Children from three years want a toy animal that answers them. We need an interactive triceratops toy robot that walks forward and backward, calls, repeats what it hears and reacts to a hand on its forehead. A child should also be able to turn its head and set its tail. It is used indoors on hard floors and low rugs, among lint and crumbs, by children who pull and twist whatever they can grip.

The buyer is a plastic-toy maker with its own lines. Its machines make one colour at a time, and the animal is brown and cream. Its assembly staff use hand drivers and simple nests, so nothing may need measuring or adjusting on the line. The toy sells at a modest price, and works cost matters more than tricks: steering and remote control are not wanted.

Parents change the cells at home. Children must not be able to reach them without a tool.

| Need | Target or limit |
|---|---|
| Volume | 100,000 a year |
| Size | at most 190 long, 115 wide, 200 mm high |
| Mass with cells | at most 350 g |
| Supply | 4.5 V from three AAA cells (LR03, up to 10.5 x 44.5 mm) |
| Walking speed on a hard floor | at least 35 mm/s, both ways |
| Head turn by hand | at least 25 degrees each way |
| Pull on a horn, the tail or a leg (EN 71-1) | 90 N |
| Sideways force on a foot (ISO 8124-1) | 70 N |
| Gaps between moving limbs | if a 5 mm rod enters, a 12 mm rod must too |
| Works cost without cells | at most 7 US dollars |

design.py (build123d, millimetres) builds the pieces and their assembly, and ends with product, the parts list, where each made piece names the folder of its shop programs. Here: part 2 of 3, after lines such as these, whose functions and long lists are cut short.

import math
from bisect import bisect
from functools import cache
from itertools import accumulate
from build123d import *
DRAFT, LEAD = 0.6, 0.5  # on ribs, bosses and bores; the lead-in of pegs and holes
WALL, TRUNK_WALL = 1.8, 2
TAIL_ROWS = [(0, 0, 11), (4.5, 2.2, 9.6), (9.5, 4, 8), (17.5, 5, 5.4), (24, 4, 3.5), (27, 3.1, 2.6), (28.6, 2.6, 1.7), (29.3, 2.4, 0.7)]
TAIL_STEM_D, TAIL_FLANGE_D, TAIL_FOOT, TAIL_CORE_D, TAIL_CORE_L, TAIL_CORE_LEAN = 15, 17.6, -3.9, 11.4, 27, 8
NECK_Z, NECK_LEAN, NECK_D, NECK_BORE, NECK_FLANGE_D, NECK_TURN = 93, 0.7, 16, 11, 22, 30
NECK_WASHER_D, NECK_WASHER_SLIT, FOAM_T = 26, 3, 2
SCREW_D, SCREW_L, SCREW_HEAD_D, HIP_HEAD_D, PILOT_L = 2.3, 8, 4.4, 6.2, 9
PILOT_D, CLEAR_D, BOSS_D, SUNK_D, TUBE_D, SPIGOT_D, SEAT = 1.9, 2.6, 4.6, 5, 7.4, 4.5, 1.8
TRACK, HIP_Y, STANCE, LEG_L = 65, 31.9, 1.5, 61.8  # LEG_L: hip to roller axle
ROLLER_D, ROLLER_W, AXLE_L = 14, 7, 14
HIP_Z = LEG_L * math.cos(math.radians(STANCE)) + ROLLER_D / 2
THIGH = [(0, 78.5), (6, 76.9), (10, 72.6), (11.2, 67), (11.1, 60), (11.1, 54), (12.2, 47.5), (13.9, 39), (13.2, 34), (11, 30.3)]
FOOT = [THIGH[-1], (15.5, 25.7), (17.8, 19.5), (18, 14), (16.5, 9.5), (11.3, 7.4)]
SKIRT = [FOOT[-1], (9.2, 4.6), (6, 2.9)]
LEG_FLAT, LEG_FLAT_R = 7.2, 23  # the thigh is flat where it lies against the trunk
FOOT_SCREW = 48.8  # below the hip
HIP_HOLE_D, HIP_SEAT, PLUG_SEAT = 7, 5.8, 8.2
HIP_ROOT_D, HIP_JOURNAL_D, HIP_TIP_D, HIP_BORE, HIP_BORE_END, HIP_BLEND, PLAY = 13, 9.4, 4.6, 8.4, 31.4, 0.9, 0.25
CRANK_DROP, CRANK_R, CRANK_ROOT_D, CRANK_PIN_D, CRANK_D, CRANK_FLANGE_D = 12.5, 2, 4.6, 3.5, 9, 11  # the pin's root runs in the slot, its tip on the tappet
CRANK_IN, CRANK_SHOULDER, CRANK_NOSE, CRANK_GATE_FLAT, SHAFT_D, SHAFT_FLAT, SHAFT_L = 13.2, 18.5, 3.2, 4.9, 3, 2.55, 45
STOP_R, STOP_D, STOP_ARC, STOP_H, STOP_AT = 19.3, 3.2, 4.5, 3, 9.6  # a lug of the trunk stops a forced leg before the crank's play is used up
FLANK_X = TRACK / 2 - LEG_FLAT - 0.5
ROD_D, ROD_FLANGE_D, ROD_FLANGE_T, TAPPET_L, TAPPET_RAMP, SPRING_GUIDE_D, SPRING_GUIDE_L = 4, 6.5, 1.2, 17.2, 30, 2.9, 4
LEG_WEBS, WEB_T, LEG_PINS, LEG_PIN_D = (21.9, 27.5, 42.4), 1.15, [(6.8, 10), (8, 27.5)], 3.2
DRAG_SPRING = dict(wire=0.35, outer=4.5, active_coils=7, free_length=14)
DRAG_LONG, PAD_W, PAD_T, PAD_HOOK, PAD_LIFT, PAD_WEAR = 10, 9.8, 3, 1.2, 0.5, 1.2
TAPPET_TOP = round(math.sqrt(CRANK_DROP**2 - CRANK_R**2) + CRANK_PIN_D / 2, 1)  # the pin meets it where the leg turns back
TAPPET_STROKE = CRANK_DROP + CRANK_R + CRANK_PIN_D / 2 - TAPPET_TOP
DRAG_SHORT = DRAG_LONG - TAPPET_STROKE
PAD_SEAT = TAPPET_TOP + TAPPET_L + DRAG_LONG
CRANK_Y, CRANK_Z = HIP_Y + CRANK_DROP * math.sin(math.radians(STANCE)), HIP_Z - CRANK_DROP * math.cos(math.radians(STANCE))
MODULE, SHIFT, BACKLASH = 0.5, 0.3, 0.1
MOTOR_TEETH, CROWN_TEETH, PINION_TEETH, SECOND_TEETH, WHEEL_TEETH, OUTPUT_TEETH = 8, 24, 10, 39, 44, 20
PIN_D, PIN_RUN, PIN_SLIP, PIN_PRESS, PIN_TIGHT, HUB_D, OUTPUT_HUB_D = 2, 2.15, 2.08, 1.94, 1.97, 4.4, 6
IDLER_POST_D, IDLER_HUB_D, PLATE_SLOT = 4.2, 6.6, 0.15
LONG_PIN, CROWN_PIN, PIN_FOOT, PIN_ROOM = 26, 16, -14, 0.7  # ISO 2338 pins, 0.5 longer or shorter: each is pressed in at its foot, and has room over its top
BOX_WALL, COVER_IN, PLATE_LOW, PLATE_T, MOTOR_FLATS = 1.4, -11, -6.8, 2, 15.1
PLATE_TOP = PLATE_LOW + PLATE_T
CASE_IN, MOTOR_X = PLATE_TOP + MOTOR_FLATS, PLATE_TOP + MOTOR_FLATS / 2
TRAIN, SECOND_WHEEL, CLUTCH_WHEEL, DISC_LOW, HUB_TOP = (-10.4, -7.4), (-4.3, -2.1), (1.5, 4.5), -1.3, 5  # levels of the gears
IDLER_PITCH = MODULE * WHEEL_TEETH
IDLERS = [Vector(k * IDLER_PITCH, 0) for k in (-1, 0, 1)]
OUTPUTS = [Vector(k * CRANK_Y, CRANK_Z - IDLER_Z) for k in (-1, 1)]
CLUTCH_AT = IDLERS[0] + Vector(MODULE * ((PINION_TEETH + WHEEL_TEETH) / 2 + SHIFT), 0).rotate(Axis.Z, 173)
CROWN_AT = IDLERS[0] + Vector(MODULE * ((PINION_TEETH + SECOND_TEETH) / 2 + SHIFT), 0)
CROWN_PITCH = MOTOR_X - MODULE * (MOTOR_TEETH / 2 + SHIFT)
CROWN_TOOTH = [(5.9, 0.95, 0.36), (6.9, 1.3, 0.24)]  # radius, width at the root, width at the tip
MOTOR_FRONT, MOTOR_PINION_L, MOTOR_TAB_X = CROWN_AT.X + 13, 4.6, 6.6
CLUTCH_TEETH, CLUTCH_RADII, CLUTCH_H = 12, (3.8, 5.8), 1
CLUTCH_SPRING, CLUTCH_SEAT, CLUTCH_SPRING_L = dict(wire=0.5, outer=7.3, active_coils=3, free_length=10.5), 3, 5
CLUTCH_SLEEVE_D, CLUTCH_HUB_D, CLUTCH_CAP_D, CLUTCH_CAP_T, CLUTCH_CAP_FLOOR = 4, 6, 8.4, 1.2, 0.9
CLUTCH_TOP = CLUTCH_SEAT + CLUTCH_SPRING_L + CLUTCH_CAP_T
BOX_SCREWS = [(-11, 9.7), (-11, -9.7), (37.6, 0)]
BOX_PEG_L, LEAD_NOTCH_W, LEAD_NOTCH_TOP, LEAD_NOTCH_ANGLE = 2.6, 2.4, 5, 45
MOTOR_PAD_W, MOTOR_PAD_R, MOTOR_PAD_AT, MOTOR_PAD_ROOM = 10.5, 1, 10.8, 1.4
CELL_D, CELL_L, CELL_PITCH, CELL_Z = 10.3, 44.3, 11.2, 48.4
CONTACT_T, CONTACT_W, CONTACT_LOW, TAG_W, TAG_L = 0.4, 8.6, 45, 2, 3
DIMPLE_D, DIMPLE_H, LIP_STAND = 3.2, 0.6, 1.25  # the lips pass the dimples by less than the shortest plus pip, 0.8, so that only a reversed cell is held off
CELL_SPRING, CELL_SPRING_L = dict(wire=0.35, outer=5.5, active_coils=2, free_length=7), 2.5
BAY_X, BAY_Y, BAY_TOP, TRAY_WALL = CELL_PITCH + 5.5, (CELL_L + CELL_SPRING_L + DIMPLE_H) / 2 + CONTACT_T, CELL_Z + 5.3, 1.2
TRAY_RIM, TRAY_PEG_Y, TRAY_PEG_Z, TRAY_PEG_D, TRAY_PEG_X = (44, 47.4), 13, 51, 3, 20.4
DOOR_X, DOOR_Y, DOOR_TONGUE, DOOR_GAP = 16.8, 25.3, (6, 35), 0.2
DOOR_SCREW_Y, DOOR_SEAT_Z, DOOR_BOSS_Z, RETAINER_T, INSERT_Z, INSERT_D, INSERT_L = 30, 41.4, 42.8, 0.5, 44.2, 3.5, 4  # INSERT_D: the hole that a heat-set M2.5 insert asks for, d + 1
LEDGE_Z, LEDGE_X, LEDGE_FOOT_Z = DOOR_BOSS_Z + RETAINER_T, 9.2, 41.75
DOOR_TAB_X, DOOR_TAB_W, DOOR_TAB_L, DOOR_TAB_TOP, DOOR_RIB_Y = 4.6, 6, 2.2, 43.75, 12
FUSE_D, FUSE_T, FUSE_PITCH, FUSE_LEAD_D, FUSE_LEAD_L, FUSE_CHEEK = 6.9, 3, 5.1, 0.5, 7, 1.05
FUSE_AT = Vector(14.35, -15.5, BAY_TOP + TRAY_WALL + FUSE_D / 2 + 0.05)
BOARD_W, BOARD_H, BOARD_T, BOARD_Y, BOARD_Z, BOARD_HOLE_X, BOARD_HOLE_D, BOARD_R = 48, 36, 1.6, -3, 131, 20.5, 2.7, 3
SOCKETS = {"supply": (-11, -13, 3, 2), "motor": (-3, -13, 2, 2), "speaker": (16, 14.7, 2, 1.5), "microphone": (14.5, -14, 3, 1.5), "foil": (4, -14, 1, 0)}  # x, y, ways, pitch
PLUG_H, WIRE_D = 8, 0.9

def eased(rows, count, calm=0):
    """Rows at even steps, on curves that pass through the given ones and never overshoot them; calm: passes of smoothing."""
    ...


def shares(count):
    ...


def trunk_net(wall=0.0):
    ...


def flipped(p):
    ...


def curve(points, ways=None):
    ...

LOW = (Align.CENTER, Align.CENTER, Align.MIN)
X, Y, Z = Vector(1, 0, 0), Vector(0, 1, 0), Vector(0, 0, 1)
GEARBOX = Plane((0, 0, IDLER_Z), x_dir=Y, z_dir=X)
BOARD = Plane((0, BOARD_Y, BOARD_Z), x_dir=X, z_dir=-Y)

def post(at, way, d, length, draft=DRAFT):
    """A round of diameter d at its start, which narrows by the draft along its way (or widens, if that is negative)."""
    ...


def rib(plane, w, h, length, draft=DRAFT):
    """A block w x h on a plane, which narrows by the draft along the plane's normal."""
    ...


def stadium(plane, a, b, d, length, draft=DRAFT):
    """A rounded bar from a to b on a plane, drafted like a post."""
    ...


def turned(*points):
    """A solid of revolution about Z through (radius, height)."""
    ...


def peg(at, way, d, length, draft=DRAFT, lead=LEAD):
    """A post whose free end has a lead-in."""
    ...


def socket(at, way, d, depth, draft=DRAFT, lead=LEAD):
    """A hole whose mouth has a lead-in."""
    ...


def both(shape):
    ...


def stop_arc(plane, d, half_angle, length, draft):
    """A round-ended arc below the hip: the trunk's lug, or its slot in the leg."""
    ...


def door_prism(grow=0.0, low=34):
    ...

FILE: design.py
def make_neck_washer():
    with BuildPart() as washer:  # foam, squeezed between trunk and head; slit to pass round the post
        with BuildSketch():
            Circle(NECK_WASHER_D / 2)
            Circle(NECK_D / 2 + 0.3, mode=Mode.SUBTRACT)
            Rectangle(NECK_WASHER_D, NECK_WASHER_SLIT, align=(Align.MIN, Align.CENTER), mode=Mode.SUBTRACT)
        extrude(amount=FOAM_T)
    return washer.part


def tail_core(grow=0.0):
    way = Z.rotate(Axis.X, -TAIL_CORE_LEAN)
    return post(Z * TAIL_FOOT - way * 2, way, TAIL_CORE_D + 2 * grow, TAIL_CORE_L, TAIL_CORE_LEAN + 1.2)


def make_tail():
    with BuildPart() as tail:
        for along, hang, r in eased(TAIL_ROWS, 14):
            with BuildSketch(Plane.XY.offset(along)):
                with Locations((0, hang)):
                    Circle(r)
        loft()
        back = -TRUNK_WALL - 0.1  # the stem, of 95 Shore A, is tight in the trunk and keeps the tail where it is set
        add(turned((0, 0), (TAIL_STEM_D / 2 + 0.1, 0), (TAIL_STEM_D / 2 + 0.1, back), (TAIL_FLANGE_D / 2, back), (TAIL_FLANGE_D / 2, TAIL_FOOT), (0, TAIL_FOOT)))
        add(tail_core(), mode=Mode.SUBTRACT)
    return tail.part


# Battery bay

CONTACTS = [(way, x * way, wide) for way in (1, -1) for x, wide in ((CELL_PITCH, CONTACT_W), (-CELL_PITCH / 2, CONTACT_W + CELL_PITCH))]  # way 1: at the front
TAG_X, TAG_RISE = CELL_PITCH + CONTACT_W / 2 - TAG_W / 2 - 0.9, TRAY_WALL + 0.05  # each contact's tag passes the tray's top, and is folded down on it
TAG_TOP = BAY_TOP + TAG_RISE + CONTACT_T


def below_tray():
    mid, side = TRAY_RIM
    x = BAY_X + TRAY_WALL + 0.5
    rim = Wire.make_polygon([(a, -45, z) for a, z in ((-45, 20), (45, 20), (45, side), (x - 1.5, side), (CELL_PITCH + 1, mid), (-CELL_PITCH - 1, mid), (1.5 - x, side), (-45, side))])
    return Solid.extrude(Face(rim), Y * 95)


def make_battery_tray():
    top = BAY_TOP + TRAY_WALL
    with BuildPart() as tray:
        add(rib(Plane((0, 0, top), x_dir=X, z_dir=-Z), 2 * (BAY_X + TRAY_WALL), 2 * (BAY_Y + TRAY_WALL), 12, -0.5))
        chamfer(tray.edges().group_by(Axis.Z)[-1], 1, 1.6, reference=tray.faces().sort_by(Axis.Z)[-1])
        add(rib(Plane((0, 0, BAY_TOP), x_dir=X, z_dir=-Z), 2 * BAY_X, 2 * BAY_Y - 0.2, 12, -0.5), mode=Mode.SUBTRACT)
        add(both(rib(Plane((CELL_PITCH / 2, 0, BAY_TOP), x_dir=X, z_dir=-Z), 1.1, 2 * BAY_Y, 3)))
        for x, wide in ((CELL_PITCH / 2, 4.4), (BAY_X - 0.6, 2.3)):  # lips before the contacts
            for way in (1, -1):
                for side in (1, -1) if wide < 3 else (way,):
                    add(rib(Plane((x * side, -way * (BAY_Y - CONTACT_T), BAY_TOP), x_dir=X, z_dir=-Z), wide + 0.3, 2 * LIP_STAND, 11, 0.5))
        add(below_tray(), mode=Mode.SUBTRACT)
        for way, x, wide in CONTACTS:
            add(rib(Plane((x, -way * (BAY_Y - CONTACT_T / 2 - 0.03), BAY_TOP), x_dir=X, z_dir=-Z), wide + 0.15, CONTACT_T + 0.06, 12, -0.55), mode=Mode.SUBTRACT)
        with Locations((0, 0, top)):
            with GridLocations(2 * TAG_X, 2 * BAY_Y - 0.9, 2, 2):
                Box(TAG_W + 0.3, 0.9, 4, mode=Mode.SUBTRACT)
        add([peg((side * (BAY_X + 0.6), k * TRAY_PEG_Y, TRAY_PEG_Z), X * side, TRAY_PEG_D, TRAY_PEG_X - BAY_X - 0.6, 0) for side in (1, -1) for k in (1, -1)])
        add([rib(Plane((FUSE_AT.X + k * (FUSE_T + FUSE_CHEEK + 0.1) / 2, FUSE_AT.Y, top)), FUSE_CHEEK + 0.06, FUSE_D - 1, FUSE_D / 2 + 0.6, 0.5) for k in (-1, 1)])  # the fuse stands between these cheeks
        with Locations((0, BAY_Y + 0.3, LEDGE_Z)):  # the ledge for the door's screw, which stands on the belly by two feet
            Box(2 * LEDGE_X, DOOR_SCREW_Y + 3.8 - BAY_Y - 0.3, 2, align=(Align.CENTER, Align.MIN, Align.MIN))
        add(both(rib(Plane((LEDGE_X - 1.15, DOOR_SCREW_Y, LEDGE_Z), x_dir=X, z_dir=-Z), 2.2, 2.4, LEDGE_Z - LEDGE_FOOT_Z, 1)))
        add(post((0, DOOR_SCREW_Y, LEDGE_Z + 2), Z, 2 * INSERT_D + 0.2, INSERT_Z + INSERT_L - LEDGE_Z - 2))
        add([post((0, DOOR_SCREW_Y, INSERT_Z), Z, INSERT_D, INSERT_L, 0), post((0, DOOR_SCREW_Y, LEDGE_Z), Z, 2.8, 3, 0)], mode=Mode.SUBTRACT)
    return tray.part


def belly(wall=0.0):
    """The lower part of the skin, as one smooth solid across the seam."""
    lines = [[*map(flipped, line[11:-1]), *line[:10:-1]] for line in trunk_net(wall)[6:-4]]
    return Solid.make_loft([Wire([curve(line), Edge.make_line(line[-1], line[0])]) for line in lines])


def make_battery_door():
    with BuildPart() as tabs:  # they lie on the inside of the belly
        with Locations(*[(side * DOOR_TAB_X, 1 - DOOR_Y, DOOR_TAB_TOP) for side in (1, -1)]):
            Box(DOOR_TAB_W - 0.2, DOOR_TAB_L + 1, 4, align=(Align.CENTER, Align.MAX, Align.MAX))
        add(belly(TRUNK_WALL + 0.15), mode=Mode.INTERSECT)
    with BuildPart() as inside:
        add(belly(TRUNK_WALL))
        add(post((0, DOOR_SCREW_Y, DOOR_BOSS_Z), -Z, 7.8, 5, -1), mode=Mode.SUBTRACT)
        add(both(rib(Plane((DOOR_TAB_X, 1.2 - DOOR_Y, DOOR_TAB_TOP), x_dir=X, z_dir=-Z), DOOR_TAB_W, 2.6, 5, -0.5)), mode=Mode.SUBTRACT)
        add([rib(Plane((0, k * DOOR_RIB_Y, CELL_Z - CELL_D / 2 - 0.2), x_dir=X, z_dir=-Z), 2 * CELL_PITCH + 8, 1.1, 5, -0.5) for k in (-1, 1)], mode=Mode.SUBTRACT)  # they keep the cells up
    with BuildPart() as door:
        add(belly())
        add(door_prism(), mode=Mode.INTERSECT)
        add(inside.part, mode=Mode.SUBTRACT)
        add(tabs.part)
        add([post((0, DOOR_SCREW_Y, DOOR_SEAT_Z), -Z, 5.4, 5, -1), post((0, DOOR_SCREW_Y, DOOR_BOSS_Z), -Z, 2.7, 3, 0)], mode=Mode.SUBTRACT)
    return door.part


def contact_outline(wide, tag_x, tag_l):
    """Corners (x, y, radius) of a contact plate with its tag straight, about the cells' axis."""
    x, low, top = wide / 2, CONTACT_LOW - CELL_Z, BAY_TOP - CELL_Z
    tag = [(tag_x + TAG_W / 2, top, 0.2), (tag_x + TAG_W / 2, top + tag_l, 0), (tag_x - TAG_W / 2, top + tag_l, 0), (tag_x - TAG_W / 2, top, 0.2)]
    return [(-x, low, 0.6), (x, low, 0.6), (x, top, 0.25), *tag, (-x, top, 0.25)]


def contact(wide, tag_x, dimples, folded):
    t, straight = CONTACT_T, TAG_RISE - CONTACT_T
    with BuildPart() as plate:
        with BuildSketch() as outline:
            corners = contact_outline(wide, tag_x, straight if folded else TAG_FLAT)
            Polygon(*[c[:2] for c in corners], align=None)
            for x, y, r in corners:
                if r:
                    fillet(outline.vertices().sort_by_distance((x, y, 0))[0], r)
        extrude(amount=t)
        for level, mode in ((0, Mode.ADD), (t, Mode.SUBTRACT)):  # a dimple meets a plus pip, or centres a spring
            add([post((x, 0, level - DIMPLE_H), Z, DIMPLE_D, DIMPLE_H, -45) for x in dimples], mode=mode)
        if folded:
            with BuildSketch(Plane((tag_x, BAY_TOP - CELL_Z + straight, -t), x_dir=Y, z_dir=X)):
                Circle(2 * t)
                Circle(t, mode=Mode.SUBTRACT)
                Rectangle(2 * t, 2 * t, align=Align.MIN, mode=Mode.INTERSECT)
                with Locations((t, 0)):
                    Rectangle(t, TAG_L, align=(Align.MIN, Align.MAX))
            extrude(amount=TAG_W / 2, both=True)
    return plate.part


TAG_FLAT = TAG_RISE - CONTACT_T + 0.75 * math.pi * CONTACT_T + TAG_L
END_CONTACT, LINK_CONTACT = (CONTACT_W, TAG_X - CELL_PITCH, [0]), (CONTACT_W + CELL_PITCH, CELL_PITCH / 2 - TAG_X, [-CELL_PITCH / 2, CELL_PITCH / 2])  # width, places of the tag and the dimples


def make_end_contact(folded=True):
    return contact(*END_CONTACT, folded)


def make_link_contact(folded=True):
    return contact(*LINK_CONTACT, folded)


def coil(spring, length):
    with BuildPart() as part:
        Cylinder(spring["outer"] / 2, length, align=LOW)
        Hole(spring["outer"] / 2 - spring["wire"])
    return part.part


def make_cell_spring():
    return coil(CELL_SPRING, CELL_SPRING_L)


# Legs, drawn about the hip with Y up and Z outward


def leg_body(wall=0.0):
    """The leg's skin, or with a wall the room inside it."""
    runs = [[Vector(r, z - HIP_Z) for r, z in run] for run in (THIGH, FOOT, SKIRT)]
    edges = [Edge.make_spline(runs[0], [X, (runs[0][-1] - runs[0][-2] - X * 0.8).normalized()], scale=False), Edge.make_spline(runs[1]), Edge.make_three_point_arc(*runs[2])]
    if wall:
        edges = [Edge.make_spline([e @ t + (e % t).cross(Z) * wall for t in shares(n)]) for e, n in zip(edges, (16, 10, 3))]
    end = edges[-1] @ 1
    bridges = [Edge.make_line(a @ 1, b @ 0) for a, b in zip(edges, edges[1:]) if wall]
    sole = Vector(0, end.Y - 0.15)
    outline = Face(Wire([*edges, *bridges, Edge.make_line(end, sole), Edge.make_line(sole, edges[0] @ 0)]))
    return Solid.revolve(outline.rotate(Axis.Y, 20), 360, Axis.Y)


def leg_relief(wall=0.0):
    """What is taken off the inner side, for the trunk."""
    flat, r = wall - LEG_FLAT, LEG_FLAT_R + 0.4 * wall
    return turned((0, flat), (r, flat), (r + 8, flat - 8), (0, flat - 8))


def dowel_places():
    return [Vector(k * x, -depth) for x, depth in LEG_PINS for k in (-1, 1)]


def leg_inside(side, boss_d):
    """Webs that guide the tappet and the pad, and the bosses of dowels and axle, in the half on that side of the seam."""
    way = Z * side
    webs = [rib(Plane(Vector(0, -depth) - way, x_dir=X, z_dir=way), 40, WEB_T - 0.22, 19, -0.5) for depth in LEG_WEBS]
    bosses = [post(p - way, way, boss_d, 14, -DRAFT) for p in dowel_places()]
    return [*webs, *bosses, post(Vector(0, -LEG_L) + way * (ROLLER_W / 2 + 0.5), way, 4.6, 9, -1)]


def roller_window(side):
    way = Z * side
    return rib(Plane(Vector(0, -LEG_L - 3) - way, x_dir=X, z_dir=way), ROLLER_D + 1.6, 8, ROLLER_W / 2 + 1.5, 3)


def leg_cuts(side):
    way = Z * side
    rod = post((0, 1 - LEG_WEBS[0], 0), -Y, ROD_D + 0.3, LEG_WEBS[1] - LEG_WEBS[0] + 2, 0)
    pad = [rib(Plane((0, -LEG_WEBS[2], 0), x_dir=X, z_dir=way), PAD_W + 0.5, 2, PAD_T / 2 + 0.2), post((0, 1 - LEG_WEBS[2], 0), -Y, DRAG_SPRING["outer"] + 0.8, 2, 0)]
    return [rod, *pad, roller_window(side), post((0, -LEG_L, 0), way, PIN_D + 0.32, AXLE_L / 2 + 0.3)]


def make_leg_outer():
    with BuildPart() as room:
        add(leg_body(WALL))
        add([*leg_inside(1, LEG_PIN_D + 0.4), post((0, 0, 1), Z, HIP_JOURNAL_D + 2.8, 11, -DRAFT), post((0, -FOOT_SCREW, 1.7), Z, 6.2, 17, -0.5)], mode=Mode.SUBTRACT)
    with BuildPart() as half:
        add(leg_body())
        add(room.part, mode=Mode.SUBTRACT)
        split(bisect_by=Plane.XY)
        add([post((0, -FOOT_SCREW, 1.7), -Z, 5, 3.4), *(peg(p, -Z, LEG_PIN_D - 0.1, 2.8) for p in dowel_places())])
        add(leg_cuts(1), mode=Mode.SUBTRACT)
        add([post((0, 0, HIP_SEAT - 1.7), -Z, HIP_JOURNAL_D + 0.18, 3.5, -0.5), post((0, 0, 0), Z, HIP_TIP_D + 0.45, 8, 0), post((0, 0, HIP_SEAT), Z, HIP_HEAD_D + 0.25, 3, -1), post((0, 0, PLUG_SEAT), Z, HIP_HOLE_D, 5, 0)], mode=Mode.SUBTRACT)
        add(post((0, -FOOT_SCREW, -1.7), Z, PILOT_D, 17), mode=Mode.SUBTRACT)
    return half.part


def make_leg_inner():
    far, stop = CRANK_DROP + CRANK_R + 0.3, STOP_ARC + STOP_AT - math.degrees(0.2 / STOP_R)
    inside, flat = Plane.XY.offset(-6.5), Plane.XY.offset(-LEG_FLAT)
    with BuildPart() as room:
        add(leg_body(WALL))
        add(leg_relief(WALL), mode=Mode.SUBTRACT)
        add([*leg_inside(-1, LEG_PIN_D + 2.2), post((0, -FOOT_SCREW, -1.7), -Z, TUBE_D, 17, -DRAFT)], mode=Mode.SUBTRACT)
        add([post((0, 0, -3.4), -Z, 2 * THIGH[3][0] - 1, 3, -1), rib(inside.shift_origin((0, -LEG_WEBS[0] / 2, -6.5)), 26, LEG_WEBS[0], 2, 1)], mode=Mode.SUBTRACT)  # the flat is thicker round its hole and slots
    with BuildPart() as half:
        add(leg_body())
        add([leg_relief(), room.part], mode=Mode.SUBTRACT)
        split(bisect_by=Plane.XY, keep=Keep.BOTTOM)
        add(leg_cuts(-1), mode=Mode.SUBTRACT)
        add([socket(p, -Z, LEG_PIN_D, 3.2, 0, 0.3) for p in dowel_places()], mode=Mode.SUBTRACT)
        add([post(p, -Z, LEG_PIN_D - 0.4, 6.2, 1) for p in dowel_places()[2:]], mode=Mode.SUBTRACT)
        add(socket(flat.origin, Z, HIP_ROOT_D + PLAY, 5, -0.5), mode=Mode.SUBTRACT)
        add([stadium(flat, (0, CRANK_R + 0.3 - CRANK_DROP), (0, -far - 2), CRANK_ROOT_D + 0.2, 4.5, -0.5), stop_arc(flat, STOP_D + 0.4, stop, 3.5, -0.5)], mode=Mode.SUBTRACT)
        add([post((0, -FOOT_SCREW, 0), -Z, CLEAR_D, 5, 0), post((0, -FOOT_SCREW, -1.7 - SEAT), -Z, SUNK_D, 17, -DRAFT)], mode=Mode.SUBTRACT)
    return half.part


def make_hip_plug():
    with BuildPart() as plug:
        add(post((0, 0, PLUG_SEAT), Z, HIP_HOLE_D - 0.08, 5, 0))
        add(leg_body(), mode=Mode.INTERSECT)
        add(post((0, 0, PLUG_SEAT), Z, HIP_HOLE_D - 2.2, 1, 2), mode=Mode.SUBTRACT)
    return plug.part


def make_roller():
    r, w = ROLLER_D / 2, ROLLER_W / 2
    with BuildPart() as roller:
        with BuildSketch(Plane.XZ):
            with BuildLine():
                side = [(r - 1.2, w), (r - 2.6, w), (r - 2.8, 1.2), (2.6, 1.2), (2.4, w + 0.3), (PIN_D / 2 - 0.04, w + 0.3)]
                Polyline(*side, *[(a, -b) for a, b in side[::-1]])
                ThreePointArc((r - 1.2, -w), (r, 0), (r - 1.2, w))
            make_face()
        revolve(axis=Axis.Z)
    return roller.part


def make_tappet():
    r, head, flange = ROD_D / 2, ROD_FLANGE_D / 2, ROD_FLANGE_T - TAPPET_L
    ramp = (head - 0.8) * math.tan(math.radians(TAPPET_RAMP))  # the crank pin's nose rides up it, wherever the crank stands when the leg is pushed on
    with BuildPart() as tappet:
        with BuildSketch():
            Polygon((0, 0), (0, -TAPPET_L - 1), (SPRING_GUIDE_D / 2 - 0.3, -TAPPET_L - 1), (SPRING_GUIDE_D / 2 + 0.2, -TAPPET_L), (head, -TAPPET_L), (head, flange), (r, flange), (r, -ramp - 1.2), (head, -ramp - 0.8), (head, -ramp), (0.8, 0), align=None)
        revolve(axis=Axis.Y)
    return tappet.part


def make_drag_pad():
    sole, seat, half = LEG_L - ROLLER_D / 2 - FOOT_SCREW, FOOT_SCREW - PAD_SEAT, PAD_W / 2
    window = DRAG_LONG + ROD_FLANGE_T
    with BuildPart() as pad:  # about the foot screw, whose boss guides its eye. Its hooks hold the tappet down on the spring, so that a free pad only lies on its roller
        with BuildSketch():
            Polygon((-2.5, -sole), (2.5, -sole), (half, -2), (half, seat + window + PAD_HOOK), (-half, seat + window + PAD_HOOK), (-half, -2), align=None)
            with Locations((0, seat)):
                Rectangle(ROD_FLANGE_D + 0.4, window, align=(Align.CENTER, Align.MIN), mode=Mode.SUBTRACT)
                Rectangle(DRAG_SPRING["outer"] + 0.2, window + PAD_HOOK, align=(Align.CENTER, Align.MIN), mode=Mode.SUBTRACT)
            with Locations((0, (PAD_WEAR - PAD_LIFT) / 2)):
                SlotCenterToCenter(PAD_WEAR + PAD_LIFT - 0.3, 5.3, rotation=90, mode=Mode.SUBTRACT)
        extrude(amount=PAD_T / 2, both=True)
        add(peg((0, seat, 0), Y, SPRING_GUIDE_D, SPRING_GUIDE_L))
    return pad.part


def make_drag_spring():
    return coil(DRAG_SPRING, DRAG_LONG)


def make_drag_spring_pressed():
    return coil(DRAG_SPRING, DRAG_SHORT)


# Gearbox


def d_bar(tight, start, end):
    """The crank shaft's section, with its flat toward +Y; tight."""
    with BuildSketch(Plane.XY.offset(start)) as outline:
        Circle((SHAFT_D - tight) / 2)
        with Locations((0, SHAFT_FLAT - (SHAFT_D + tight) / 2)):
            Rectangle(SHAFT_D, SHAFT_D, align=(Align.CENTER, Align.MIN), mode=Mode.SUBTRACT)
    return Solid.extrude(outline.sketch.face(), Z * (end - start))


def teeth(count, start, end):
    """Involute teeth of 20 degrees, the first on +X; pinions are shifted outward."""
    shift, pitch, alpha = SHIFT * (count < 17), MODULE * count / 2, math.radians(20)
    base, tip, root = pitch * math.cos(alpha), pitch + MODULE * (1 + 0.4 * shift), pitch - MODULE * (1.25 - shift)
    half = (MODULE * (math.pi / 2 + 2 * shift * math.tan(alpha)) - BACKLASH / 2) / (2 * pitch) + math.tan(alpha) - alpha
    start_r = max(base, root)
    flank = [(r, half - math.tan(a := math.acos(min(base / r, 1))) + a) for r in (start_r, (start_r + tip) / 2, tip)]
    edges = []
    for k in range(count):
        def at(r, turn, k=k):
            turn += 2 * math.pi * k / count
            return Vector(r * math.cos(turn), r * math.sin(turn), start)

        up, down = [at(r, -a) for r, a in flank], [at(r, a) for r, a in flank[::-1]]
        floor = [down[-1], *([at(root, flank[0][1]), at(root, -flank[0][1], k + 1)] if root < base else []), at(start_r, -flank[0][1], k + 1)]
        edges += [Edge.make_three_point_arc(*up), Edge.make_line(up[-1], down[0]), Edge.make_three_point_arc(*down), *(Edge.make_line(a, b) for a, b in zip(floor, floor[1:]))]
    return Solid.extrude(Face(Wire(edges)), Z * (end - start))


def face_teeth(count, sections, root, tip, turn=0.0):
    """Teeth that stand on a wheel's face, through sections (radius, width at the root, width at the tip)."""
    tooth = Solid.make_loft([Wire.make_polygon([(r, -a / 2, root), (r, a / 2, root), (r, b / 2, tip), (r, -b / 2, tip)]) for r, a, b in sections], ruled=True)
    return [tooth.rotate(Axis.Z, (k + turn) * 360 / count) for k in range(count)]


def recess(count, start, end, hub=HUB_D):
    """The hollow between a wheel's hub and its rim, from its face at start to its web."""
    rim = MODULE * (count / 2 - 1.25) - 1.3
    return turned((hub / 2, start), (rim, start), (rim - 0.1, end), (hub / 2 + 0.05, end))


def bore(foot, d=PIN_RUN, lead=0.3):
    """A gear's bore, with a lead-in at the end that goes on first."""
    return socket((0, 0, foot), Z, d, 20, 0, lead)


CLUTCH_TOOTH = [(r, 0.82 * 2 * math.pi * r / CLUTCH_TEETH, 0.16 * 2 * math.pi * r / CLUTCH_TEETH) for r in CLUTCH_RADII]


def make_motor_pinion():
    with BuildPart() as gear:
        add(teeth(MOTOR_TEETH, 0, MOTOR_PINION_L))
        add(bore(0, PIN_PRESS, 0.15), mode=Mode.SUBTRACT)
    return gear.part


def make_crown_gear():
    root = CROWN_PITCH - 1.25 * MODULE
    with BuildPart() as gear:
        add(teeth(PINION_TEETH, PLATE_TOP + 0.45, DISC_LOW))
        add(turned((0, PLATE_TOP + 0.15), (1.9, PLATE_TOP + 0.15), (1.9, DISC_LOW), (CROWN_TOOTH[1][0] + 0.15, DISC_LOW), (CROWN_TOOTH[1][0] + 0.15, root), (HUB_D / 2, root), (HUB_D / 2 - 0.06, HUB_TOP), (0, HUB_TOP)))
        add(face_teeth(CROWN_TEETH, CROWN_TOOTH, root, CROWN_PITCH + 0.9 * MODULE))
        add(bore(PLATE_TOP + 0.15), mode=Mode.SUBTRACT)
    return gear.part


def make_second_gear():
    low, high = SECOND_WHEEL
    with BuildPart() as gear:
        add(teeth(SECOND_TEETH, low, high))
        add(recess(SECOND_TEETH, low, low + 1), mode=Mode.SUBTRACT)
        add([teeth(PINION_TEETH, high, HUB_TOP), post((0, 0, low), -Z, HUB_D, low - PLATE_TOP - 0.05, 0)])
        add(bore(PLATE_TOP + 0.05, lead=0.2), mode=Mode.SUBTRACT)
    return gear.part


def make_clutch_wheel():
    low, high = CLUTCH_WHEEL
    with BuildPart() as gear:
        add(teeth(WHEEL_TEETH, low, high))
        add(recess(WHEEL_TEETH, high, CLUTCH_SEAT, CLUTCH_HUB_D), mode=Mode.SUBTRACT)
        add(face_teeth(CLUTCH_TEETH, CLUTCH_TOOTH, low, low - CLUTCH_H, 0.5))
        add(bore(low, CLUTCH_SLEEVE_D + 0.08), mode=Mode.SUBTRACT)
    return gear.part


def make_clutch_pinion():
    face, r, foot, top = CLUTCH_WHEEL[0] - CLUTCH_H, CLUTCH_RADII[1] + 0.4, COVER_IN + 0.15, CLUTCH_TOP - CLUTCH_CAP_FLOOR
    with BuildPart() as gear:  # its sleeve carries wheel, spring and cap, so that the spring's force stays within what turns
        add(teeth(PINION_TEETH, TRAIN[0] - 0.2, PLATE_LOW))
        add(turned((0, foot), (1.9, foot), (1.9, PLATE_LOW), (3.1, PLATE_LOW), (3.16, DISC_LOW), (r, DISC_LOW), (r, face), (0, face)))
        add(face_teeth(CLUTCH_TEETH, CLUTCH_TOOTH, face, face + CLUTCH_H - 0.1))
        add(peg((0, 0, face), Z, CLUTCH_SLEEVE_D, top - face, 0.5, 0.2))
        add([post((0, 0, DISC_LOW), way, PIN_SLIP, 10, -0.5) for way in (Z, -Z)], mode=Mode.SUBTRACT)
        add(post((0, 0, foot), Z, PIN_D + 0.8, 0.4, 45), mode=Mode.SUBTRACT)
    return gear.part


def make_clutch_cap():
    foot, seat = CLUTCH_WHEEL[1] + CLUTCH_H + 0.2, CLUTCH_TOP - CLUTCH_CAP_T
    sleeve = CLUTCH_SLEEVE_D - 2 * (foot + 0.3 - CLUTCH_WHEEL[0] + CLUTCH_H) * math.tan(math.radians(0.5))
    with BuildPart() as cap:  # pressed on until its floor meets the sleeve, which sets the spring
        add(turned((0, foot), (CLUTCH_HUB_D / 2 - 0.05, foot), (CLUTCH_HUB_D / 2, seat), (CLUTCH_CAP_D / 2, seat), (CLUTCH_CAP_D / 2, CLUTCH_TOP), (0, CLUTCH_TOP)))
        add([socket((0, 0, foot), Z, sleeve - 0.08, CLUTCH_TOP - CLUTCH_CAP_FLOOR - foot, 0.5, 0.3), post((0, 0, foot), Z, PIN_D + 0.5, 5, 0)], mode=Mode.SUBTRACT)
    return cap.part


def make_clutch_spring():
    return coil(CLUTCH_SPRING, CLUTCH_SPRING_L)


def make_idler():
    low, high = TRAIN
    foot, top = low - 0.35, high + 0.35
    with BuildPart() as gear:  # alike on both sides
        add(teeth(WHEEL_TEETH, low, high))
        add([recess(WHEEL_TEETH, low, low + 0.8, IDLER_HUB_D), recess(WHEEL_TEETH, high, high - 0.8, IDLER_HUB_D)], mode=Mode.SUBTRACT)
        add(post((0, 0, foot), Z, IDLER_HUB_D, top - foot, 0))
        add(post((0, 0, foot), Z, IDLER_POST_D + 0.12, top - foot, 0), mode=Mode.SUBTRACT)
    return gear.part


def make_output_gear():
    low, high = TRAIN
    foot = COVER_IN - BOX_WALL
    with BuildPart() as gear:
        add(teeth(OUTPUT_TEETH, low - 0.3, high + 0.3))
        add([peg((0, 0, low), way, OUTPUT_HUB_D, long, 0, 0.3) for way, long in ((Z, PLATE_TOP - low), (-Z, low - foot))])
        add([d_bar(0.04, foot, PLATE_TOP), post((0, 0, foot), Z, SHAFT_D + 0.7, 0.9, 45)], mode=Mode.SUBTRACT)
    return gear.part


def make_crank_shaft():
    with BuildPart() as shaft:
        add(d_bar(0, -SHAFT_L / 2, SHAFT_L / 2))
    return shaft.part


def make_crank():
    r, pin, end = CRANK_D / 2, CRANK_PIN_D / 2, TRACK / 2 + 1.2 + CRANK_NOSE
    with BuildPart() as crank:  # its flat is square to its pin, so the two cranks of a shaft go on half a turn apart, and in no other way
        add(turned((0, CRANK_IN), (3.1, CRANK_IN), (3.2, CRANK_SHOULDER - 1.2), (CRANK_FLANGE_D / 2, CRANK_SHOULDER - 1.2), (CRANK_FLANGE_D / 2, CRANK_SHOULDER), (r + 0.03, CRANK_SHOULDER), (r - 0.03, FLANK_X - 0.2), (r - 0.12, FLANK_X), (0, FLANK_X)))
        with Locations((CRANK_R, 0, 0)):
            add(turned((0, FLANK_X), (CRANK_ROOT_D / 2 + 0.02, FLANK_X), (CRANK_ROOT_D / 2 - 0.02, FLANK_X + 3.8), (pin + 0.02, FLANK_X + 4.8), (pin - 0.02, end - CRANK_NOSE), (0.5, end), (0, end)))
        with Locations((CRANK_GATE_FLAT, 0, CRANK_SHOULDER)):  # room for the gate's scar
            Box(2, CRANK_FLANGE_D, 3, align=(Align.MIN, Align.CENTER, Align.CENTER), mode=Mode.SUBTRACT)
        add([d_bar(0.04, CRANK_IN, SHAFT_L / 2), post((0, 0, CRANK_IN), Z, SHAFT_D + 1, 1, 45)], mode=Mode.SUBTRACT)
    return crank.part


def gearbox_bays(wall=0.0):
    """The outlines round the idlers, the clutch, the output gears and the rear screw."""
    r = MODULE * (WHEEL_TEETH / 2 + 1) + 0.4 + wall
    with BuildSketch() as idlers:
        SlotCenterToCenter(2 * IDLER_PITCH, 2 * r)
    rounds = [(CLUTCH_AT, r), *((p, MODULE * (OUTPUT_TEETH / 2 + 1) + 0.35 + wall * 0.77) for p in OUTPUTS), *[(Vector(BOX_SCREWS[2]), BOSS_D / 2 + 0.3 + wall)] * bool(wall)]
    return [idlers.sketch.face(), *(Face(Wire.make_circle(r, Plane(p))) for p, r in rounds)]

def gearbox_shell(rim, floor):
    """An open box, from its rim at that level to its floor."""
    way = math.copysign(1, floor - rim)
    with BuildPart() as shell:
        for bay in gearbox_bays(BOX_WALL - 0.1):
            body = Solid.extrude_taper(bay.moved(Pos(0, 0, rim)), Z * (floor - rim + way * BOX_WALL), 0.7)
            add(body.chamfer(1.1, None, body.edges().group_by(Axis.Z)[-1 if way > 0 else 0]))
        add([Solid.extrude_taper(bay.moved(Pos(0, 0, rim)), Z * (floor - rim), 0.7) for bay in gearbox_bays()], mode=Mode.SUBTRACT)
    return shell.part


def make_gearbox_cover():
    out, post_top = COVER_IN - BOX_WALL, PLATE_TOP - 0.1
    with BuildPart() as cover:
        add(gearbox_shell(PLATE_LOW, COVER_IN))
        add([peg(p + Z * out, -Z, HUB_D, BOX_PEG_L) for p in (*IDLERS, CLUTCH_AT)])
        add([peg(p + Z * COVER_IN, Z, IDLER_POST_D, post_top - COVER_IN, 0.5, 0.3) for p in IDLERS])  # the idlers run on these posts, which also locate the plate
        add([post((*p, out + 1.2), -Z, 6, 1.8, 1) for p in BOX_SCREWS])
        add([post(p + Vector(-math.copysign(OUTPUT_HUB_D / 2 + 1.3, p.X), 0, out), -Z, 1.2, 0.3, 10) for p in OUTPUTS])  # timing marks: the shafts' flats face them
        add([socket(p + Z * COVER_IN, -Z, PIN_TIGHT, COVER_IN - PIN_FOOT, 0, lead) for p, lead in ((IDLERS[0], (PIN_SLIP - PIN_TIGHT) / 2), (CLUTCH_AT, 0.25))], mode=Mode.SUBTRACT)
        add([post(p + Z * COVER_IN, Z, PIN_SLIP, 7, -0.5) for p in IDLERS], mode=Mode.SUBTRACT)
        add([post(p + Z * COVER_IN, -Z, PIN_SLIP, COVER_IN - PIN_FOOT, 0.5) for p in IDLERS[1:]], mode=Mode.SUBTRACT)
        add([socket(p + Z * COVER_IN, -Z, OUTPUT_HUB_D + 0.2, 3, 0, 0.3) for p in OUTPUTS], mode=Mode.SUBTRACT)
        add([post((*p, COVER_IN - 0.6), Z, BOSS_D + 0.2, 6, -DRAFT) for p in BOX_SCREWS], mode=Mode.SUBTRACT)
        add([post((*p, COVER_IN), -Z, CLEAR_D, 3, 0) for p in BOX_SCREWS], mode=Mode.SUBTRACT)
    return cover.part


def make_gearbox_plate():
    with BuildPart() as plate:
        add([Solid.extrude(bay.moved(Pos(0, 0, PLATE_LOW)), Z * PLATE_T) for bay in gearbox_bays(BOX_WALL - 0.1)])
        for u in (MOTOR_FRONT - 0.85, MOTOR_FRONT + DC_MOTOR_BODY + 0.85):  # forks that carry the motor by its two bosses
            add(rib(Plane((u, 0, PLATE_TOP)), 1.4, 10.4, MOTOR_X + 2 - PLATE_TOP, 0.5))
            add(stadium(Plane((u - 1, 0, 0), x_dir=Y, z_dir=X), (0, MOTOR_X), (0, MOTOR_X + 6), DC_MOTOR_BOSS + 0.1, 2, 0), mode=Mode.SUBTRACT)
        add([socket(p + Z * PLATE_LOW, Z, d, PLATE_T, 0, 0.3) for places, d in ((IDLERS[:1], IDLER_POST_D), (OUTPUTS, OUTPUT_HUB_D + 0.2)) for p in places], mode=Mode.SUBTRACT)
        add([stadium(Plane.XY.offset(PLATE_LOW), p - X * PLATE_SLOT, p + X * PLATE_SLOT, IDLER_POST_D, PLATE_T, 0) for p in IDLERS[1:]], mode=Mode.SUBTRACT)  # slots take up what the two mouldings shrink unlike
        add([socket(p + Z * PLATE_TOP, -Z, d, PLATE_T, 0, lead) for p, d, lead in ((CROWN_AT, PIN_TIGHT, 0.2), (CLUTCH_AT, 7, 0.3))], mode=Mode.SUBTRACT)
        add([post((*p, PLATE_LOW), Z, BOSS_D, PLATE_T, 0) for p in BOX_SCREWS], mode=Mode.SUBTRACT)
    return plate.part


LEAD_NOTCH = Plane(IDLERS[2] + X.rotate(Axis.Z, LEAD_NOTCH_ANGLE) * (MODULE * (WHEEL_TEETH / 2 + 1) + 1) + Z * PLATE_TOP, x_dir=X.rotate(Axis.Z, LEAD_NOTCH_ANGLE), z_dir=Z)


def lead_notch():
    """Open to the rim, so that the motor goes in with its leads and plug on it."""
    return rib(LEAD_NOTCH, 3.2, LEAD_NOTCH_W + 1, LEAD_NOTCH_TOP - PLATE_TOP, 3)


def make_gearbox_case():
    out, foot = CASE_IN + BOX_WALL, COVER_IN - 0.4
    pins = [(IDLERS[0], HUB_TOP + 0.5, PIN_FOOT + LONG_PIN), (CROWN_AT, HUB_TOP + 0.5, PLATE_LOW + CROWN_PIN), (CLUTCH_AT, CLUTCH_TOP + 0.2, PIN_FOOT + LONG_PIN)]  # place, mouth of the boss, top of the pin
    with BuildPart() as case:
        add(gearbox_shell(PLATE_TOP, CASE_IN))
        add([post((*p, PLATE_TOP), Z, BOSS_D + 0.1, MOTOR_FLATS + 0.1, -0.5) for p in BOX_SCREWS])
        add([peg((*p, PLATE_TOP), -Z, BOSS_D - 0.12, PLATE_TOP - foot) for p in BOX_SCREWS])  # a little short, so that the rims clamp the plate
        add([rib(Plane((u, v + math.copysign(2, v), PLATE_TOP)), 3.4, 1.6, MOTOR_FLATS + 0.1, -0.5) for u, v in BOX_SCREWS[:2]])
        add([post(p + Z * CASE_IN, -Z, HUB_D + 0.3, CASE_IN - mouth) for p, mouth, top in pins])
        add([peg(p + Z * out, Z, HUB_D, BOX_PEG_L) for p in (*IDLERS[::2], CLUTCH_AT)])
        add(rib(Plane((MOTOR_PAD_AT, 0, out)), MOTOR_PAD_W + 3.4, MOTOR_PAD_W + 3.4, MOTOR_PAD_ROOM - 0.2, 5))
        add(rib(Plane((MOTOR_PAD_AT, 0, CASE_IN)), MOTOR_PAD_W + 0.8, MOTOR_PAD_W + 0.8, MOTOR_PAD_ROOM, 3), mode=Mode.SUBTRACT)
        add([socket(p + Z * mouth, Z, PIN_SLIP, top + PIN_ROOM - mouth, 0, 0.6) for p, mouth, top in pins], mode=Mode.SUBTRACT)
        add(rib(Plane((MOTOR_FRONT + DC_MOTOR_BODY / 2, 0, CASE_IN)), DC_MOTOR_BODY + 0.6, 14.4, 0.25), mode=Mode.SUBTRACT)  # relief over the motor
        add([post((*p, foot), Z, PILOT_D, PILOT_L) for p in BOX_SCREWS], mode=Mode.SUBTRACT)
        add([post((*p, out), -Z, 2.8, 12) for p in BOX_SCREWS], mode=Mode.SUBTRACT)
        add([lead_notch(), *(socket(p + Z * CASE_IN, Z, 4.4, 3, 0) for p in OUTPUTS)], mode=Mode.SUBTRACT)
    return case.part


def make_motor_pad():
    with BuildPart() as pad:  # foam, squeezed between case and motor: it keeps the pinion down in the crown
        with BuildSketch():
            RectangleRounded(MOTOR_PAD_W, MOTOR_PAD_W, MOTOR_PAD_R)
        extrude(amount=FOAM_T)
    return pad.part


# Standard parts


def screw(d, long, head_d, head_h, washer_d=0.0):
    with BuildPart() as part:
        add(turned((0, -long), (0.22 * d / 2, -long), (d / 2, 0.8 * d - long), (d / 2, 0), (head_d / 2, 0), (head_d / 2, head_h), (0, head_h)))
        fillet(part.edges().group_by(Axis.Z)[-1], 0.4 * head_h)
        if washer_d:
            Cylinder(washer_d / 2, 0.6, align=LOW)
        with Locations((0, 0, head_h)):  # cross recess
            with PolarLocations(0, 2, angular_range=180):
                Box(0.55 * head_d, 0.55, head_h, mode=Mode.SUBTRACT)
    return part.part


def make_tapping_screw():
    return screw(SCREW_D, SCREW_L, SCREW_HEAD_D, 1.9)


def make_hip_screw():
    return screw(SCREW_D, SCREW_L, SCREW_HEAD_D, 1.9, HIP_HEAD_D)


def make_door_screw():
    with BuildPart() as part:  # ISO 7045 M2.5 x 6
        add(turned((0, -6), (0.95, -6), (1.25, -5.7), (1.25, 0), (2.5, 0), (2.5, 2.1), (0, 2.1)))
        fillet(part.edges().group_by(Axis.Z)[-1], 1.1)
        with Locations((0, 0, 2.1)):
            with PolarLocations(0, 2, angular_range=180):
                Box(2.6, 0.6, 2, mode=Mode.SUBTRACT)
    return part.part


def make_screw_retainer():
    with BuildPart() as washer:  # it grips the thread, and keeps the screw in the open door
        Cylinder(3, RETAINER_T, align=LOW)
        Hole(1.25)
    return washer.part


def make_door_insert():
    with BuildPart() as insert:  # heat-set insert M2.5 x 4, drawn at its hole's size: its knurl is 3.9 across, and melts 0.2 a side into the boss
        Cylinder(INSERT_D / 2, INSERT_L, align=(Align.CENTER, Align.CENTER, Align.MAX))
        Hole(1.25)
    return insert.part


def make_cell_fuse():
    with BuildPart() as fuse:  # radial disc; the lower lead is bent to a foot on the plus contact's tag, the upper cut short for the wire
        Cylinder(FUSE_D / 2, FUSE_T, rotation=(0, 90, 0))
        fillet(fuse.edges().filter_by(GeomType.CIRCLE), 1)
        add([post((0, 0, k * FUSE_PITCH / 2), -Y, FUSE_LEAD_D, FUSE_LEAD_L - 1 - k, 0) for k in (-1, 1)])
        with Locations((0, 1 - FUSE_LEAD_L, TAG_TOP - FUSE_AT.Z)):
            Box(FUSE_LEAD_D + 0.1, 2.2, FUSE_LEAD_D + 0.1, align=LOW)
    return fuse.part


def make_pin(long):
    with BuildPart() as pin:
        Cylinder(PIN_D / 2, long, align=LOW)
        chamfer(pin.edges().filter_by(GeomType.CIRCLE), 0.2)
    return pin.part


def make_motor_capacitor():
    with BuildPart() as capacitor:  # ceramic disc, its leads spread to the motor's tabs
        Cylinder(2, 1.6)
        fillet(capacitor.edges().filter_by(GeomType.CIRCLE), 0.6)
        Cylinder(0.25, 2 * MOTOR_TAB_X + 0.6, rotation=(0, 90, 0))
    return capacitor.part


def make_cell():
    with BuildPart() as cell:
        Cylinder(CELL_D / 2, CELL_L - 1.2, align=LOW)
        fillet(cell.edges().filter_by(GeomType.CIRCLE), 0.4)
        Cylinder(1.85, CELL_L, align=LOW)
    return cell.part


DC_MOTOR_D = 20.1  # can diameter
DC_MOTOR_FLATS = [15.1]  # thickness over the can's flats; none if it is round
DC_MOTOR_BODY = 25  # length of the can and its end cap
DC_MOTOR_CAP = 5  # length of the end cap
DC_MOTOR_TABS = 3  # length of the terminals behind it
DC_MOTOR_SHAFT = 2  # shaft diameter, round
DC_MOTOR_SHAFT_L = 9  # shaft's end from the front
DC_MOTOR_BOSS = 6.1  # boss round the shaft, diameter
DC_MOTOR_BOSS_H = 1.6  # boss height
DC_MOTOR_SCREWS = []  # threads in the front from the middle, along x; none if it is clamped
DC_MOTOR_THREAD = 0  # their thread
DC_MOTOR_VENTS = []  # cooling windows in the can, height; none if closed


def dc_motor_helper(width, top, length):
    with BuildSketch(Plane.XY.offset(top)) as outline:
        Circle(width / 2)
        for flats in DC_MOTOR_FLATS:
            Rectangle(width + 1, flats + width - DC_MOTOR_D, mode=Mode.INTERSECT)
    return extrude(outline.sketch, -length)


def make_dc_motor_motor():
    top = Align.CENTER, Align.CENTER, Align.MAX
    with BuildPart() as motor:
        add(dc_motor_helper(DC_MOTOR_D, 0, DC_MOTOR_BODY - DC_MOTOR_CAP))
        fillet(motor.faces().sort_by(Axis.Z)[-1].edges(), 0.9)  # the can is drawn from sheet
        add(dc_motor_helper(DC_MOTOR_D - 1, DC_MOTOR_CAP - DC_MOTOR_BODY, DC_MOTOR_CAP))  # plastic end cap
        Cylinder(DC_MOTOR_BOSS / 2, DC_MOTOR_BOSS_H, align=(Align.CENTER, Align.CENTER, Align.MIN))
        Cylinder(DC_MOTOR_SHAFT / 2 + 0.02, 2 * DC_MOTOR_BOSS_H + 2, mode=Mode.SUBTRACT)
        with Locations((0, 0, -DC_MOTOR_BODY)):
            Cylinder(DC_MOTOR_BOSS / 2, DC_MOTOR_TABS / 2, align=top)  # rear bearing
        with Locations((-DC_MOTOR_D * 0.33, 0, -DC_MOTOR_BODY), (DC_MOTOR_D * 0.33, 0, -DC_MOTOR_BODY)):
            Box(0.4, DC_MOTOR_D * 0.1, DC_MOTOR_TABS, align=top)  # terminals
        for x in DC_MOTOR_SCREWS:
            with Locations((x, 0, 0)):
                Cylinder(DC_MOTOR_THREAD / 2, 6, mode=Mode.SUBTRACT)
        for high in DC_MOTOR_VENTS:
            with Locations((0, DC_MOTOR_D / 2, -high), (0, -DC_MOTOR_D / 2, -high)):
                Box(DC_MOTOR_D * 0.35, 4, high, mode=Mode.SUBTRACT)
    return motor.part


def make_dc_motor_shaft():
    with BuildPart() as shaft:
        with Locations((0, 0, -DC_MOTOR_BOSS_H - 0.9)):
            Cylinder(DC_MOTOR_SHAFT / 2, DC_MOTOR_SHAFT_L + DC_MOTOR_BOSS_H + 0.9, align=(Align.CENTER, Align.CENTER, Align.MIN))
        chamfer(shaft.edges().group_by(Axis.Z)[-1], 0.2)
    return shaft.part


SPEAKER_D = 28  # outside diameter
SPEAKER_H = 5  # depth over all
SPEAKER_RIM = 2  # width of the gasket on the rim
SPEAKER_RIM_H = 0.6  # gasket thickness
SPEAKER_TRAY = 2.6  # basket depth, front of the gasket to floor
SPEAKER_FLOOR = 22  # diameter of the basket's floor
SPEAKER_CUP = 13.5  # magnet cup diameter
SPEAKER_VENT = 2.2  # vents in the floor


def make_speaker_basket():
    a, b, g = SPEAKER_D / 2 - SPEAKER_RIM - 0.8, SPEAKER_FLOOR / 2, -SPEAKER_RIM_H
    with BuildPart() as basket:
        with BuildSketch(Plane.XZ):  # 0.5 mm sheet, pressed to a tray with a flat rim
            with BuildLine():
                Polyline((0, -SPEAKER_TRAY), (b, -SPEAKER_TRAY), (a, g), (SPEAKER_D / 2, g), (SPEAKER_D / 2, g - 0.5), (a + 0.5, g - 0.5), (b + 0.4, -SPEAKER_TRAY - 0.5), (0, -SPEAKER_TRAY - 0.5), close=True)
            make_face()
        revolve(axis=Axis.Z)
        with PolarLocations((SPEAKER_CUP + SPEAKER_FLOOR) / 4, 6):
            Cylinder(SPEAKER_VENT / 2, 100, mode=Mode.SUBTRACT)
        with Locations((0, 0, -SPEAKER_H)):
            Cylinder(SPEAKER_CUP / 2, SPEAKER_H - SPEAKER_TRAY, align=(Align.CENTER, Align.CENTER, Align.MIN))  # the magnet in its cup
        fillet(basket.edges().group_by(Axis.Z)[0], 0.5)
    return basket.part


def make_speaker_cone():
    a, g, c = SPEAKER_D / 2 - SPEAKER_RIM, -SPEAKER_RIM_H, SPEAKER_CUP * 0.36
    roll, low = 0.07 * SPEAKER_D, -SPEAKER_TRAY + 0.6
    with BuildPart() as cone:
        with BuildSketch(Plane.XZ):  # rim, roll, cone and dome: one curve drawn twice, 0.25 mm apart
            with BuildLine():
                for up in (0, 0.25):
                    Line((a - 0.02, g + up), (a - 0.8, g + up))
                    ThreePointArc((a - 0.8, g + up), (a - 0.8 - roll / 2, g + up + 0.1 * roll), (a - 0.8 - roll, g + up))
                    Line((a - 0.8 - roll, g + up), (c, low + up))
                    ThreePointArc((c, low + up), (c / 2, low + up + 0.19 * c), (0, low + up + 0.25 * c))
                Line((a - 0.02, g), (a - 0.02, g + 0.25))
                Line((0, low + 0.25 * c), (0, low + 0.25 * c + 0.25))
            make_face()
        revolve(axis=Axis.Z)
    return cone.part


def make_speaker_gasket():
    with BuildPart() as gasket:
        Cylinder(SPEAKER_D / 2, SPEAKER_RIM_H, align=(Align.CENTER, Align.CENTER, Align.MAX))
        Cylinder(SPEAKER_D / 2 - SPEAKER_RIM, SPEAKER_RIM_H, align=(Align.CENTER, Align.CENTER, Align.MAX), mode=Mode.SUBTRACT)
    return gasket.part


def make_speaker_terminals():
    wide = (SPEAKER_FLOOR - SPEAKER_CUP) / 2 - 0.6
    with BuildPart() as terminals:
        with Locations((0, -(SPEAKER_FLOOR + SPEAKER_CUP) / 4, -SPEAKER_TRAY - 0.5)):
            Box(SPEAKER_CUP * 0.38, wide, 0.6, align=(Align.CENTER, Align.CENTER, Align.MAX))
        with Locations((-SPEAKER_CUP * 0.1, -(SPEAKER_FLOOR + SPEAKER_CUP) / 4, -SPEAKER_TRAY - 1.1), (SPEAKER_CUP * 0.1, -(SPEAKER_FLOOR + SPEAKER_CUP) / 4, -SPEAKER_TRAY - 1.1)):
            Cylinder(min(wide, SPEAKER_CUP * 0.2) * 0.4, 0.2, align=(Align.CENTER, Align.CENTER, Align.MAX))  # solder
    return terminals.part


ELECTRET_MIC_D = 6  # diameter of the can
ELECTRET_MIC_H = 2.7  # height of the can, without terminals and cloth (0.2)
ELECTRET_MIC_FELT = 4.4  # diameter of the dust cloth
ELECTRET_MIC_PORT = 0.8  # sound hole under the cloth
ELECTRET_MIC_PITCH = 2.2  # between the terminals
ELECTRET_MIC_PAD = 1.3  # solder pad
ELECTRET_MIC_PAD_T = 0.2  # how far the solder stands out behind
ELECTRET_MIC_PIN_D = 0.4  # pin diameter (a capsule without pins: within the solder)
ELECTRET_MIC_PIN_L = 0.2  # how far the pins stand out behind (without pins: the solder's height)


def make_electret_mic_can():
    with BuildPart() as can:
        Cylinder(ELECTRET_MIC_D / 2, ELECTRET_MIC_H, align=(Align.CENTER, Align.CENTER, Align.MIN))
        fillet(can.edges().group_by(Axis.Z)[-1], 0.25)
        fillet(can.edges().group_by(Axis.Z)[0], 0.15)  # the edge is rolled over the board
        Cylinder(ELECTRET_MIC_D / 2 - 0.6, 0.2, align=(Align.CENTER, Align.CENTER, Align.MIN), mode=Mode.SUBTRACT)
        with Locations((0, 0, 0.2)):
            Cylinder(ELECTRET_MIC_D / 2 - 0.2, ELECTRET_MIC_H - 0.4, align=(Align.CENTER, Align.CENTER, Align.MIN), mode=Mode.SUBTRACT)
        with Locations((0, 0, ELECTRET_MIC_H)):
            Cylinder(ELECTRET_MIC_PORT / 2, 1, mode=Mode.SUBTRACT)
    return can.part


def make_electret_mic_cloth():
    with BuildPart() as cloth:
        with Locations((0, 0, ELECTRET_MIC_H)):
            Cylinder(ELECTRET_MIC_FELT / 2, 0.2, align=(Align.CENTER, Align.CENTER, Align.MIN))
    return cloth.part


def make_electret_mic_board():
    with BuildPart() as board:
        with Locations((0, 0, 0.2)):
            Cylinder(ELECTRET_MIC_D / 2 - 0.2, 0.4, align=(Align.CENTER, Align.CENTER, Align.MIN))
    return board.part


def make_electret_mic_terminals():
    with BuildPart() as terminals:
        with Locations((-ELECTRET_MIC_PITCH / 2, 0, 0.2), (ELECTRET_MIC_PITCH / 2, 0, 0.2)):
            Cylinder(ELECTRET_MIC_PAD / 2, ELECTRET_MIC_PAD_T + 0.2, align=(Align.CENTER, Align.CENTER, Align.MAX))
            Cylinder(ELECTRET_MIC_PIN_D / 2, ELECTRET_MIC_PIN_L + 0.2, align=(Align.CENTER, Align.CENTER, Align.MAX))
        with Locations((ELECTRET_MIC_PITCH / 2, 0, 0.2)):  # the track that joins ground to the can
            Box(ELECTRET_MIC_D / 2 - 0.6 - ELECTRET_MIC_PITCH / 2, ELECTRET_MIC_PAD / 2, 0.05, align=(Align.MIN, Align.CENTER, Align.MAX))
    return terminals.part


SLIDE_SWITCH_L = 8.5  # body length along the travel
SLIDE_SWITCH_W = 3.7  # body width
SLIDE_SWITCH_H = 3.5  # body height, along the lever
SLIDE_SWITCH_TURN = 0  # 0: lever up from the board, 90: lever level with the board
SLIDE_SWITCH_MID = 1.75  # height of the body's middle above the board
SLIDE_SWITCH_LEVER = 4  # how far the lever stands out
SLIDE_SWITCH_LEVER_X = 2  # lever size along the travel
SLIDE_SWITCH_LEVER_Y = 1.5  # lever size across
SLIDE_SWITCH_TRAVEL = 2  # travel from one position to the next
SLIDE_SWITCH_WAYS = 2  # positions
SLIDE_SWITCH_PINS = [[-2.5, 0], [0, 0], [2.5, 0]]  # pins' places on the board, x and y
SLIDE_SWITCH_PEGS = []  # x of the frame's solder legs, if it has them
SLIDE_SWITCH_PIN = 0.6  # pin width


def make_slide_switch_body():
    run = SLIDE_SWITCH_TRAVEL * (SLIDE_SWITCH_WAYS - 1)
    with BuildPart() as body:
        with Locations(Location((0, 0, SLIDE_SWITCH_MID), (SLIDE_SWITCH_TURN, 0, 0))):
            Box(SLIDE_SWITCH_L - 0.4, SLIDE_SWITCH_W - 0.4, SLIDE_SWITCH_H)  # base
            with Locations((0, 0, 0.4)):
                Box(SLIDE_SWITCH_L, SLIDE_SWITCH_W, SLIDE_SWITCH_H - 0.8)  # steel frame folded round it
            with Locations((0, 0, SLIDE_SWITCH_H / 2)):
                Box(SLIDE_SWITCH_LEVER_X + run + 0.2, SLIDE_SWITCH_LEVER_Y + 0.2, 2, mode=Mode.SUBTRACT)
        with Locations(*[(x, y, -1.2) for x, y in SLIDE_SWITCH_PINS]):
            Box(SLIDE_SWITCH_PIN, 0.4, 4)
        for x in SLIDE_SWITCH_PEGS:
            with Locations((x, 0, -1)):
                Box(0.3, 1.1, 4)
    return body.part


def make_slide_switch_lever():
    with BuildPart() as lever:  # drawn at the -x end of its travel
        with Locations(Location((-SLIDE_SWITCH_TRAVEL * (SLIDE_SWITCH_WAYS - 1) / 2, 0, SLIDE_SWITCH_MID), (SLIDE_SWITCH_TURN, 0, 0))):
            with Locations((0, 0, SLIDE_SWITCH_H / 2 - 0.95)):
                Box(SLIDE_SWITCH_LEVER_X, SLIDE_SWITCH_LEVER_Y, SLIDE_SWITCH_LEVER + 0.95, align=(Align.CENTER, Align.CENTER, Align.MIN))
    return lever.part


# Where the pieces stand

LEGS = {"front left": (1, -1), "front right": (-1, -1), "rear left": (1, 1), "rear right": (-1, 1)}  # side, end


def leg_frame(x, y, z, side, end):
    return Location((x, y, z), (end * STANCE, 0, 0)) * Plane((0, 0, 0), x_dir=Y * side, z_dir=X * side).location


def meshed(turn, count, at, other_count, other_at):
    """The angle at which a wheel stands in mesh with one that stands at turn."""
    line = math.degrees(math.atan2(other_at.Y - at.Y, other_at.X - at.X))
    return line + 180 - 180 / other_count - (turn - line) * count / other_count


def in_gearbox(at=(0, 0), level=0.0, turn=0.0):
    return GEARBOX.location * Location((*tuple(at)[:2], level), (0, 0, turn))


def facing(at, way):
    return Plane(at, z_dir=way).location


def mirrored(plane):
    return Plane(flipped(plane.origin), x_dir=-flipped(plane.x_dir), z_dir=flipped(plane.z_dir))


def xyz(p):
    return [round(v, 4) for v in (p.position if isinstance(p, Location) else Vector(p))]


def way_of(place, local=Z):
    return xyz(Plane(place).from_local_coords(local) - place.position)


def copies(name, count):
    return [f"{name}-{k + 1}" for k in range(count)]


def wire(finish, *runs):
    """A 28 AWG wire through runs of points, each run on one body."""
    spots = [(body, Vector(xyz(p))) for body, points in runs for p in points]
    ways = [(b[1] - a[1]).normalized() for a, b in zip(spots, spots[1:])]
    ways = [ways[0], *((a + b).normalized() for a, b in zip(ways, ways[1:])), ways[-1]]
    return {"d": WIRE_D, "finish": f"{finish} plastic", "through": [[body, xyz(p), xyz(way)] for (body, p), way in zip(spots, ways)]}


def socket_pin(name, k, lift=0.0):
    x, y, ways, pitch = SOCKETS[name]
    return BOARD.from_local_coords((x + (k - (ways - 1) / 2) * pitch, y, BOARD_T + lift))


def into(name, k):
    return [socket_pin(name, k, PLUG_H + 3), socket_pin(name, k)]


if __name__ == "__main__":
    hips = [leg_frame(side * TRACK / 2, end * HIP_Y, HIP_Z, side, end) for side, end in LEGS.values()]
    throws = [side * end for side, end in LEGS.values()]  # 1: the crank stands up, and the roller runs free
    cranks = [leg_frame(0, end * CRANK_Y, CRANK_Z, side, end) * Rot(0, 0, 90 * side * end) for side, end in LEGS.values()]
    tappets = [hip * Pos(0, -TAPPET_TOP - TAPPET_STROKE * (throw < 0)) for hip, throw in zip(hips, throws)]
    spring_seats = [hip * Location((0, -PAD_SEAT, 0), (-90, 0, 0)) for hip in hips]
    axles = [hip * Pos(0, -LEG_L) for hip in hips]

    output_turns = [-90 - STANCE, 90 + STANCE]
    idler_turns = [meshed(output_turns[0], OUTPUT_TEETH, OUTPUTS[0], WHEEL_TEETH, IDLERS[0])]
    for a, b in zip(IDLERS, IDLERS[1:]):
        idler_turns.append(meshed(idler_turns[-1], WHEEL_TEETH, a, WHEEL_TEETH, b))
    clutch_turn = meshed(idler_turns[0], WHEEL_TEETH, IDLERS[0], PINION_TEETH, CLUTCH_AT)
    second_turn = meshed(clutch_turn, WHEEL_TEETH, CLUTCH_AT, PINION_TEETH, IDLERS[0])
    crown_turn = meshed(second_turn, SECOND_TEETH, IDLERS[0], PINION_TEETH, CROWN_AT)
    motor = Plane(GEARBOX.from_local_coords((MOTOR_FRONT, 0, MOTOR_X)), x_dir=Z, z_dir=-Y).location
